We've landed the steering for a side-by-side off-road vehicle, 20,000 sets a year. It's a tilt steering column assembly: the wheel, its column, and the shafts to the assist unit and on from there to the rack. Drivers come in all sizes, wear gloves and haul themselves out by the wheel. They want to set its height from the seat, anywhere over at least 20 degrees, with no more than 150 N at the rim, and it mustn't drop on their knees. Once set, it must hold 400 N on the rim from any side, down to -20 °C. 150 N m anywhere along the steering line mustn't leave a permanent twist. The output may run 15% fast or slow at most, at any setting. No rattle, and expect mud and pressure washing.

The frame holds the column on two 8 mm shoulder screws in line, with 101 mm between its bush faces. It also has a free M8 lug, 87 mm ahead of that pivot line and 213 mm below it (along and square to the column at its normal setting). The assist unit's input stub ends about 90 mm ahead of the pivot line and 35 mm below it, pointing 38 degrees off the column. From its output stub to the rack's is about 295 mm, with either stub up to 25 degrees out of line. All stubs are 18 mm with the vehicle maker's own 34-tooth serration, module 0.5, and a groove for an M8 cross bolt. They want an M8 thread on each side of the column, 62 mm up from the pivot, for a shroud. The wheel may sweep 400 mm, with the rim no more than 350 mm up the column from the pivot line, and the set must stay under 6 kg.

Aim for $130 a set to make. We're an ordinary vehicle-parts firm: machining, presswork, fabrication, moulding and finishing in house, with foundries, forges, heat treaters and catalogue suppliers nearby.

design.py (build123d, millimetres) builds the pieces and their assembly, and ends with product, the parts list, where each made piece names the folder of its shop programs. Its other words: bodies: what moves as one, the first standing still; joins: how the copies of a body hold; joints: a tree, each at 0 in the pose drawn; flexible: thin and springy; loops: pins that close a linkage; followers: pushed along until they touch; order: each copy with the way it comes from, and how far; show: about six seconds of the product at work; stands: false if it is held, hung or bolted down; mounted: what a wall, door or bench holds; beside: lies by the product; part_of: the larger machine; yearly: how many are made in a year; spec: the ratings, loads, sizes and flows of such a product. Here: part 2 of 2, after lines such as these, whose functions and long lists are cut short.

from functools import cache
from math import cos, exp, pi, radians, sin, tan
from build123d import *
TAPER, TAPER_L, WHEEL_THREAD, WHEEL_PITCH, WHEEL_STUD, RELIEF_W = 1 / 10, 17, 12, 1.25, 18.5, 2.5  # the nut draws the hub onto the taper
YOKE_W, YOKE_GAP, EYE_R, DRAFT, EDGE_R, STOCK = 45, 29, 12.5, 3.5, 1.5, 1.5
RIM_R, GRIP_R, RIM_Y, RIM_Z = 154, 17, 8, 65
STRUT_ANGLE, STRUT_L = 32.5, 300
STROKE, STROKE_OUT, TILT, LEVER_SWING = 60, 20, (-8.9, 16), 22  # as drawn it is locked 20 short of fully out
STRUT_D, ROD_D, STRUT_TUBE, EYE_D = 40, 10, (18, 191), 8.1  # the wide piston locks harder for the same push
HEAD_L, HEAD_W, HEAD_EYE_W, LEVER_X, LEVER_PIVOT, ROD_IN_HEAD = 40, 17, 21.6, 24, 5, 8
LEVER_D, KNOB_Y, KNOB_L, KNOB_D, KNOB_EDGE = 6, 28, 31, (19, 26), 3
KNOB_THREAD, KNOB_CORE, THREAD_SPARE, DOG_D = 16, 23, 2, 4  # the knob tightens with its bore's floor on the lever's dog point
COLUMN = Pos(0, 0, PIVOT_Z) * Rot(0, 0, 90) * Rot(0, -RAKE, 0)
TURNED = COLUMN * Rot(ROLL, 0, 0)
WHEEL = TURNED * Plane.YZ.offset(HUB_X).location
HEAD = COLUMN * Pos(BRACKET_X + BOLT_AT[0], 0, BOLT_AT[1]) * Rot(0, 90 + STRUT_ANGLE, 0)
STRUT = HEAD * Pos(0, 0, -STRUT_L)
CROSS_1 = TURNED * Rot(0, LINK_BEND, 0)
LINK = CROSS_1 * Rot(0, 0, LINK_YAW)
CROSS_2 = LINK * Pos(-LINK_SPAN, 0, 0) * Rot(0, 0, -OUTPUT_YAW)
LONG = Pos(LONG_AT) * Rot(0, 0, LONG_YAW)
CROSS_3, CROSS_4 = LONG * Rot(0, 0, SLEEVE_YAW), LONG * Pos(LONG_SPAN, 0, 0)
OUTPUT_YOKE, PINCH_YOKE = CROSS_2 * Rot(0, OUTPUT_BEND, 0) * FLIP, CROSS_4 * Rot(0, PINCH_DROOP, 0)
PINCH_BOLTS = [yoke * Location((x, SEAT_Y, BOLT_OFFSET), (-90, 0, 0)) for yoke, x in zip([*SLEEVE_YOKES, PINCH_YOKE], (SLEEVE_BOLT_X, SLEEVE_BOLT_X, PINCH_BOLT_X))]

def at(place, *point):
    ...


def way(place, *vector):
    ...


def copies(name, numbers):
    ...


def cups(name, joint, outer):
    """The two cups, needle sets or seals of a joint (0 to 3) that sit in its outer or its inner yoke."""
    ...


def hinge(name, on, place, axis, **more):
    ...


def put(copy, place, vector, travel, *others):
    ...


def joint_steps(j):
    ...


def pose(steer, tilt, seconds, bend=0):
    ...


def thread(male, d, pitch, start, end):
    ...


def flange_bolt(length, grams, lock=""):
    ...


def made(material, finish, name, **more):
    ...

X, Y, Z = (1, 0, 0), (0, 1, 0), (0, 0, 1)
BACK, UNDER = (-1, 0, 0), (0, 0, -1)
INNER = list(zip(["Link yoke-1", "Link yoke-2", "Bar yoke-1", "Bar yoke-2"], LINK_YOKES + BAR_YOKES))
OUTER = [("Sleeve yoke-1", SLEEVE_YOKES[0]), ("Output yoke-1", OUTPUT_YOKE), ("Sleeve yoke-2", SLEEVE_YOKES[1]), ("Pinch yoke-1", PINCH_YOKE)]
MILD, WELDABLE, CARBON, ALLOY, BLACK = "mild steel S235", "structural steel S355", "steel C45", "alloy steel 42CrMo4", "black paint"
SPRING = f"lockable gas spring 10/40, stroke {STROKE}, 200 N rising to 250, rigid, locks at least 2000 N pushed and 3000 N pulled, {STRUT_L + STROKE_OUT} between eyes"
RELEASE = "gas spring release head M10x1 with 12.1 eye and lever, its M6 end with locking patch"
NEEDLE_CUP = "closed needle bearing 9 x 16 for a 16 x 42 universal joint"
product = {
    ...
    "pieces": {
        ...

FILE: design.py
        **made("TPE", "#303034 rubber", "Sleeve cap"), **made("bakelite", "black plastic", "Knob", threads=thread(False, LEVER_D, 1, (0, 0, 0), (0, 0, KNOB_THREAD))),
        "Bush": {"bought": "flanged composite bush 20 x 23 x 11.5, flange 30", "material": "mild steel strip with sintered bronze and PTFE lining", "finish": "tin-plated steel", "grams": 12},
        "Thrust washer": {"bought": "shim ring 20 x 28 x 2, steel, DIN 988", "material": "steel strip, cold rolled", "finish": "steel", "grams": 4.7},

        "Shim": {"bought": "shim ring 20 x 28 x 1, steel, DIN 988", "material": "steel strip, cold rolled", "finish": "steel", "grams": 2.4},
        "Wave washer": {"bought": "wave spring washer 20 x 28 x 0.3, 1.8 high when free, 40 N at 0.9", "material": "spring steel", "finish": "bright steel", "grams": 0.7, "flexible": True},
        "Circlip": {"bought": "shaft circlip DIN 471 20 x 1.2, groove 19 x 1.3", "material": "spring steel", "finish": "blackened spring steel", "grams": 1.3},
        "Rivet nut": {"bought": "threaded rivet insert M8, 17 mm head, as set in 3 mm sheet", "material": "zinc steel", "finish": "zinc steel", "grams": 7, "threads": thread(False, 8, 1.25, (0, 0, -5), (0, 0, -12.9))},
        "Wheel nut": {"bought": "self-locking flange nut M12 x 1.25, class 10, DIN 6927", "material": "steel, class 10", "finish": "zinc steel", "grams": 23,
                      "threads": thread(False, WHEEL_THREAD, WHEEL_PITCH, (0, 0, 0), (0, 0, 13.8))},  # 55 N m
        "Bearing cup": {"bought": NEEDLE_CUP, "material": "case-hardened steel", "finish": "blackened steel", "grams": 5},
        "Needles": {"bought": NEEDLE_CUP, "material": "bearing steel 100Cr6 needles", "finish": "bright steel", "grams": 2.2},
        "Trunnion seal": {"bought": "ORING 9x1.5"},
        "Pinch bolt": flange_bolt(20, 17, ", with locking patch"),  # 23 N m
        "Gas spring tube": {"bought": SPRING, "material": "steel, painted", "finish": BLACK, "grams": 500},
        "Gas spring rod": {"bought": SPRING, "material": "steel, nitrided", "finish": "blackened steel", "grams": 70,
                           "threads": thread(True, ROD_D, 1, (0, 0, STRUT_L - HEAD_L - 7), (0, 0, STRUT_L - HEAD_L + ROD_IN_HEAD))},
        "Release pin": {"bought": SPRING, "material": "steel", "finish": "bright steel", "grams": 1.2},
        "Jam nut": {"bought": "thin nut M10 x 1, ISO 8675", "material": "steel, class 04", "finish": "blackened steel", "grams": 5.5, "threads": thread(False, ROD_D, 1, (0, 0, 0), (0, 0, 5))},
        "Release head": {"bought": RELEASE, "material": "zinc die casting", "finish": "zinc steel", "grams": 70, "threads": thread(False, ROD_D, 1, (0, 0, -HEAD_L), (0, 0, ROD_IN_HEAD - HEAD_L))},
        "Release lever": {"bought": RELEASE, "material": "zinc steel", "finish": "zinc steel", "grams": 13,
                          "threads": thread(True, LEVER_D, 1, (0, KNOB_Y - THREAD_SPARE, -LEVER_X), (0, KNOB_Y + KNOB_THREAD - THREAD_SPARE, -LEVER_X))},
        "Pivot sleeve": {"bought": "steel spacer sleeve 8.1 x 12 x 22, zinc plated", "material": "steel", "finish": "zinc steel", "grams": 10.6},
        "Head bolt": flange_bolt(45, 27),  # 23 N m
        "Head nut": {"bought": "self-locking flange nut M8, DIN 6927", "material": "steel, class 8", "finish": "zinc steel", "grams": 8, "threads": thread(False, 8, 1.25, (0, 0, 0), (0, 0, 8))}},
    "bodies": {
        "ground": ["Long bar-1", "Bar yoke-1", "Bar yoke-2", *cups("Bearing cup", 2, False), *cups("Bearing cup", 3, False)],
        "tilt": ["Fork-1", "Gusset-1", "Spring bracket-1", "Tube-1", "Pivot sleeve-1", "Head bolt-1", "Head nut-1", *[c for name in ("Collar", "Bush", "Rivet nut") for c in copies(name, (1, 2))]],
        "steer": ["Steering shaft-1", "Thrust washer-1", "Thrust washer-2", "Shim-1", "Wave washer-1", "Circlip-1", "Wheel hub-1", "Armature-1", "Covering-1", "Centre cover-1", "Wheel nut-1",
                  "Sleeve yoke-1", "Pinch bolt-1", *cups("Bearing cup", 0, True)],
        **{f"cross {j + 1}": [f"Cross-{j + 1}", *[c for name in ("Needles", "Trunnion seal") for c in copies(name, range(4 * j + 1, 4 * j + 5))]] for j in range(4)},
        "link": ["Short bar-1", "Link yoke-1", "Link yoke-2", *cups("Bearing cup", 0, False), *cups("Bearing cup", 1, False)],
        "output": ["Output yoke-1", *cups("Bearing cup", 1, True)],
        "long sleeve": ["Sleeve yoke-2", "Pinch bolt-2", *cups("Bearing cup", 2, True)],
        "long pinch": ["Pinch yoke-1", "Pinch bolt-3", *cups("Bearing cup", 3, True)],
        "cylinder": ["Gas spring tube-1", "Sleeve cap-1"],
        "stroke": ["Gas spring rod-1", "Jam nut-1", "Release head-1"],
        "lever": ["Release lever-1", "Knob-1"],
        "valve": ["Release pin-1"]},
    "joins": [
        *[[a, b, "weld"] for a, b in (("Collar-1", "Tube-1"), ("Collar-2", "Tube-1"), ("Fork-1", "Tube-1"), ("Fork-1", "Collar-1"), ("Gusset-1", "Fork-1"), ("Gusset-1", "Tube-1"),
                                      ("Spring bracket-1", "Tube-1"), ("Link yoke-1", "Short bar-1"), ("Link yoke-2", "Short bar-1"), ("Bar yoke-1", "Long bar-1"), ("Bar yoke-2", "Long bar-1"))],
        *[[f"Bush-{n}", f"Collar-{n}", "press"] for n in (1, 2)],
        *[[f"Rivet nut-{n}", "Fork-1", "crimp"] for n in (1, 2)],
        *[[yokes[j][0], cup, how] for j in range(4) for outer, yokes in enumerate((INNER, OUTER)) for cup in cups("Bearing cup", j, outer) for how in ("press", "stake")],
        # The hub is cast in
        ["Armature-1", "Wheel hub-1", "overmould"], ["Covering-1", "Armature-1", "overmould"], ["Centre cover-1", "Wheel hub-1", "snap"], ["Circlip-1", "Steering shaft-1", "snap"],
        ["Sleeve yoke-1", "Steering shaft-1", "clamp"], ["Sleeve cap-1", "Gas spring tube-1", "press"]],
    "joints": [
        # Hosted: on the frame's two shoulder screws, the assist unit's stub and the frame's eye bolt
        hinge("tilt", "ground", COLUMN, (0, -1, 0), range=list(TILT), after={"lever": LEVER_SWING, "steer": 0}, hosted=True, holds_by=["Gas spring rod-1", "Gas spring tube-1"]),
        hinge("steer", "tilt", TURNED, X, after={"tilt": 0}),
        hinge("cross 1", "steer", CROSS_1, Y),
        hinge("link", "cross 1", CROSS_1, Z),
        hinge("cross 2", "link", CROSS_2, Z),
        hinge("output", "ground", OUTPUT_YOKE, X, hosted=True),
        hinge("cylinder", "ground", STRUT, Y, hosted=True),
        {"name": "stroke", "type": "slide", "on": "cylinder", "moves": "stroke", "at": at(STRUT, 0, 0, STRUT_TUBE[1]), "axis": way(STRUT, *Z), "range": [STROKE_OUT - STROKE, STROKE_OUT]},
        hinge("lever", "stroke", HEAD * Pos(0, -LEVER_PIVOT, -LEVER_X), BACK, range=[0, LEVER_SWING], holds_by="hand"),
        {"name": "valve", "type": "slide", "on": "stroke", "moves": "valve", "at": at(HEAD, 0, 0, -LEVER_X), "axis": way(HEAD, *UNDER), "range": [0, 3.2]},
        # The long shaft turns with the assist unit's output in the vehicle; off it, its joints only flop
        hinge("cross 3", "ground", CROSS_3, Z, slack=True),
        hinge("long sleeve", "cross 3", CROSS_3, Y, slack=True),
        hinge("cross 4", "ground", CROSS_4, Z, slack=True),
        hinge("long pinch", "cross 4", CROSS_4, Y, slack=True)],
    # The second cross's two trunnions in the output yoke, and the head bolt
    "loops": [*[{"between": ["cross 2", "output"], "at": at(CROSS_2, 0, side * YOKE_GAP / 2, 0), "axis": way(CROSS_2, *Y)} for side in (-1, 1)],
              {"between": ["stroke", "tilt"], "at": at(HEAD), "axis": way(HEAD, *Y)}],
    # Gas pressure returns the pin, and the pin the lever
    "followers": [{"joint": "valve", "between": ["Release pin-1", "Release lever-1"], "toward": -1}],
    "order": [
        {"group": "long shaft", "steps": [{"put": ["Long bar-1"]}, put("Bar yoke-1", LONG, BACK, 20), put("Bar yoke-2", LONG, X, 20), *joint_steps(2), *joint_steps(3),
                                          put("Pinch bolt-2", PINCH_BOLTS[1], Z, 30), put("Pinch bolt-3", PINCH_BOLTS[2], Z, 30)]},
        {"group": "short shaft", "steps": [{"put": ["Short bar-1"]}, put("Link yoke-1", LINK, X, 20), put("Link yoke-2", LINK, BACK, 20), *joint_steps(0), *joint_steps(1),
                                           put("Steering shaft-1", COLUMN, X, 40), put("Pinch bolt-1", PINCH_BOLTS[0], Z, 30),
                                           *[put(copy, COLUMN, X, 215) for copy in ("Shim-1", "Wave washer-1", "Thrust washer-1")]]},
        # The armature is cast round the hub, and the foam moulded round both, not pushed on
        {"group": "wheel", "steps": [{"put": ["Wheel hub-1"]}, put("Armature-1", WHEEL, Z, 40), put("Covering-1", WHEEL, Z, 90)]},
        {"group": "gas spring", "steps": [{"put": ["Gas spring tube-1", "Gas spring rod-1", "Release pin-1"]}, put("Sleeve cap-1", HEAD, Z, 130), put("Jam nut-1", HEAD, Z, 25),
                                          put("Release head-1", HEAD, Z, 25, "Release lever-1"), put("Knob-1", HEAD, Y, 30), put("Pivot sleeve-1", HEAD, (0, -1, 0), 25)]},
        {"put": ["Tube-1"]}, put("Collar-1", COLUMN, BACK, 15), put("Collar-2", COLUMN, X, 15), put("Spring bracket-1", COLUMN, Z, 20),
        put("Fork-1", COLUMN, UNDER, 50), put("Gusset-1", COLUMN, Z, 20),
        put("Rivet nut-1", COLUMN, (0, -1, 0), 20), put("Rivet nut-2", COLUMN, Y, 20), put("Bush-1", COLUMN, BACK, 110), put("Bush-2", COLUMN, X, 25),
        put("@short shaft", COLUMN, BACK, 300), put("Thrust washer-2", COLUMN, X, 65), put("Circlip-1", COLUMN, X, 65),
        put("@wheel", COLUMN, X, 60), put("Wheel nut-1", COLUMN, X, 45), put("Centre cover-1", COLUMN, X, 40),
        put("@gas spring", HEAD, UNDER, 40), put("Head bolt-1", HEAD, Y, 50), put("Head nut-1", HEAD, (0, -1, 0), 25),
        put("@long shaft", LONG, Z, 50)],
    "spec": {"grams": 5500,
             "work": [{"drive": "steer", "by": "hand", "out": "output", "travel": 360, "newtons": 10000}, {"drive": "lever", "by": "finger", "out": "valve", "travel": 3, "newtons": 70}],
             "loads": [{"joint": "steer", "newton_metres": 150}, {"on": "Armature-1", "newtons": 400, "way": way(WHEEL, *UNDER), "at": at(WHEEL, 0, RIM_Y + RIM_R, RIM_Z)},
                       {"on": "Armature-1", "newtons": 400, "way": way(COLUMN, *UNDER), "at": at(WHEEL, RIM_R, RIM_Y, RIM_Z)}]},
    "show": [pose(180, 0, 1.1), {"move": {"lever": LEVER_SWING}, "seconds": 0.3}, pose(180, TILT[1], 0.7), {"move": {"lever": 0}, "seconds": 0.3},
             pose(-180, TILT[1], 1.8, bend=35), pose(0, TILT[1], 0.9), {"move": {"lever": LEVER_SWING}, "seconds": 0.3}, pose(0, TILT[0], 0.8), pose(0, 0, 0.4), {"move": {"lever": 0}, "seconds": 0.3}],
}
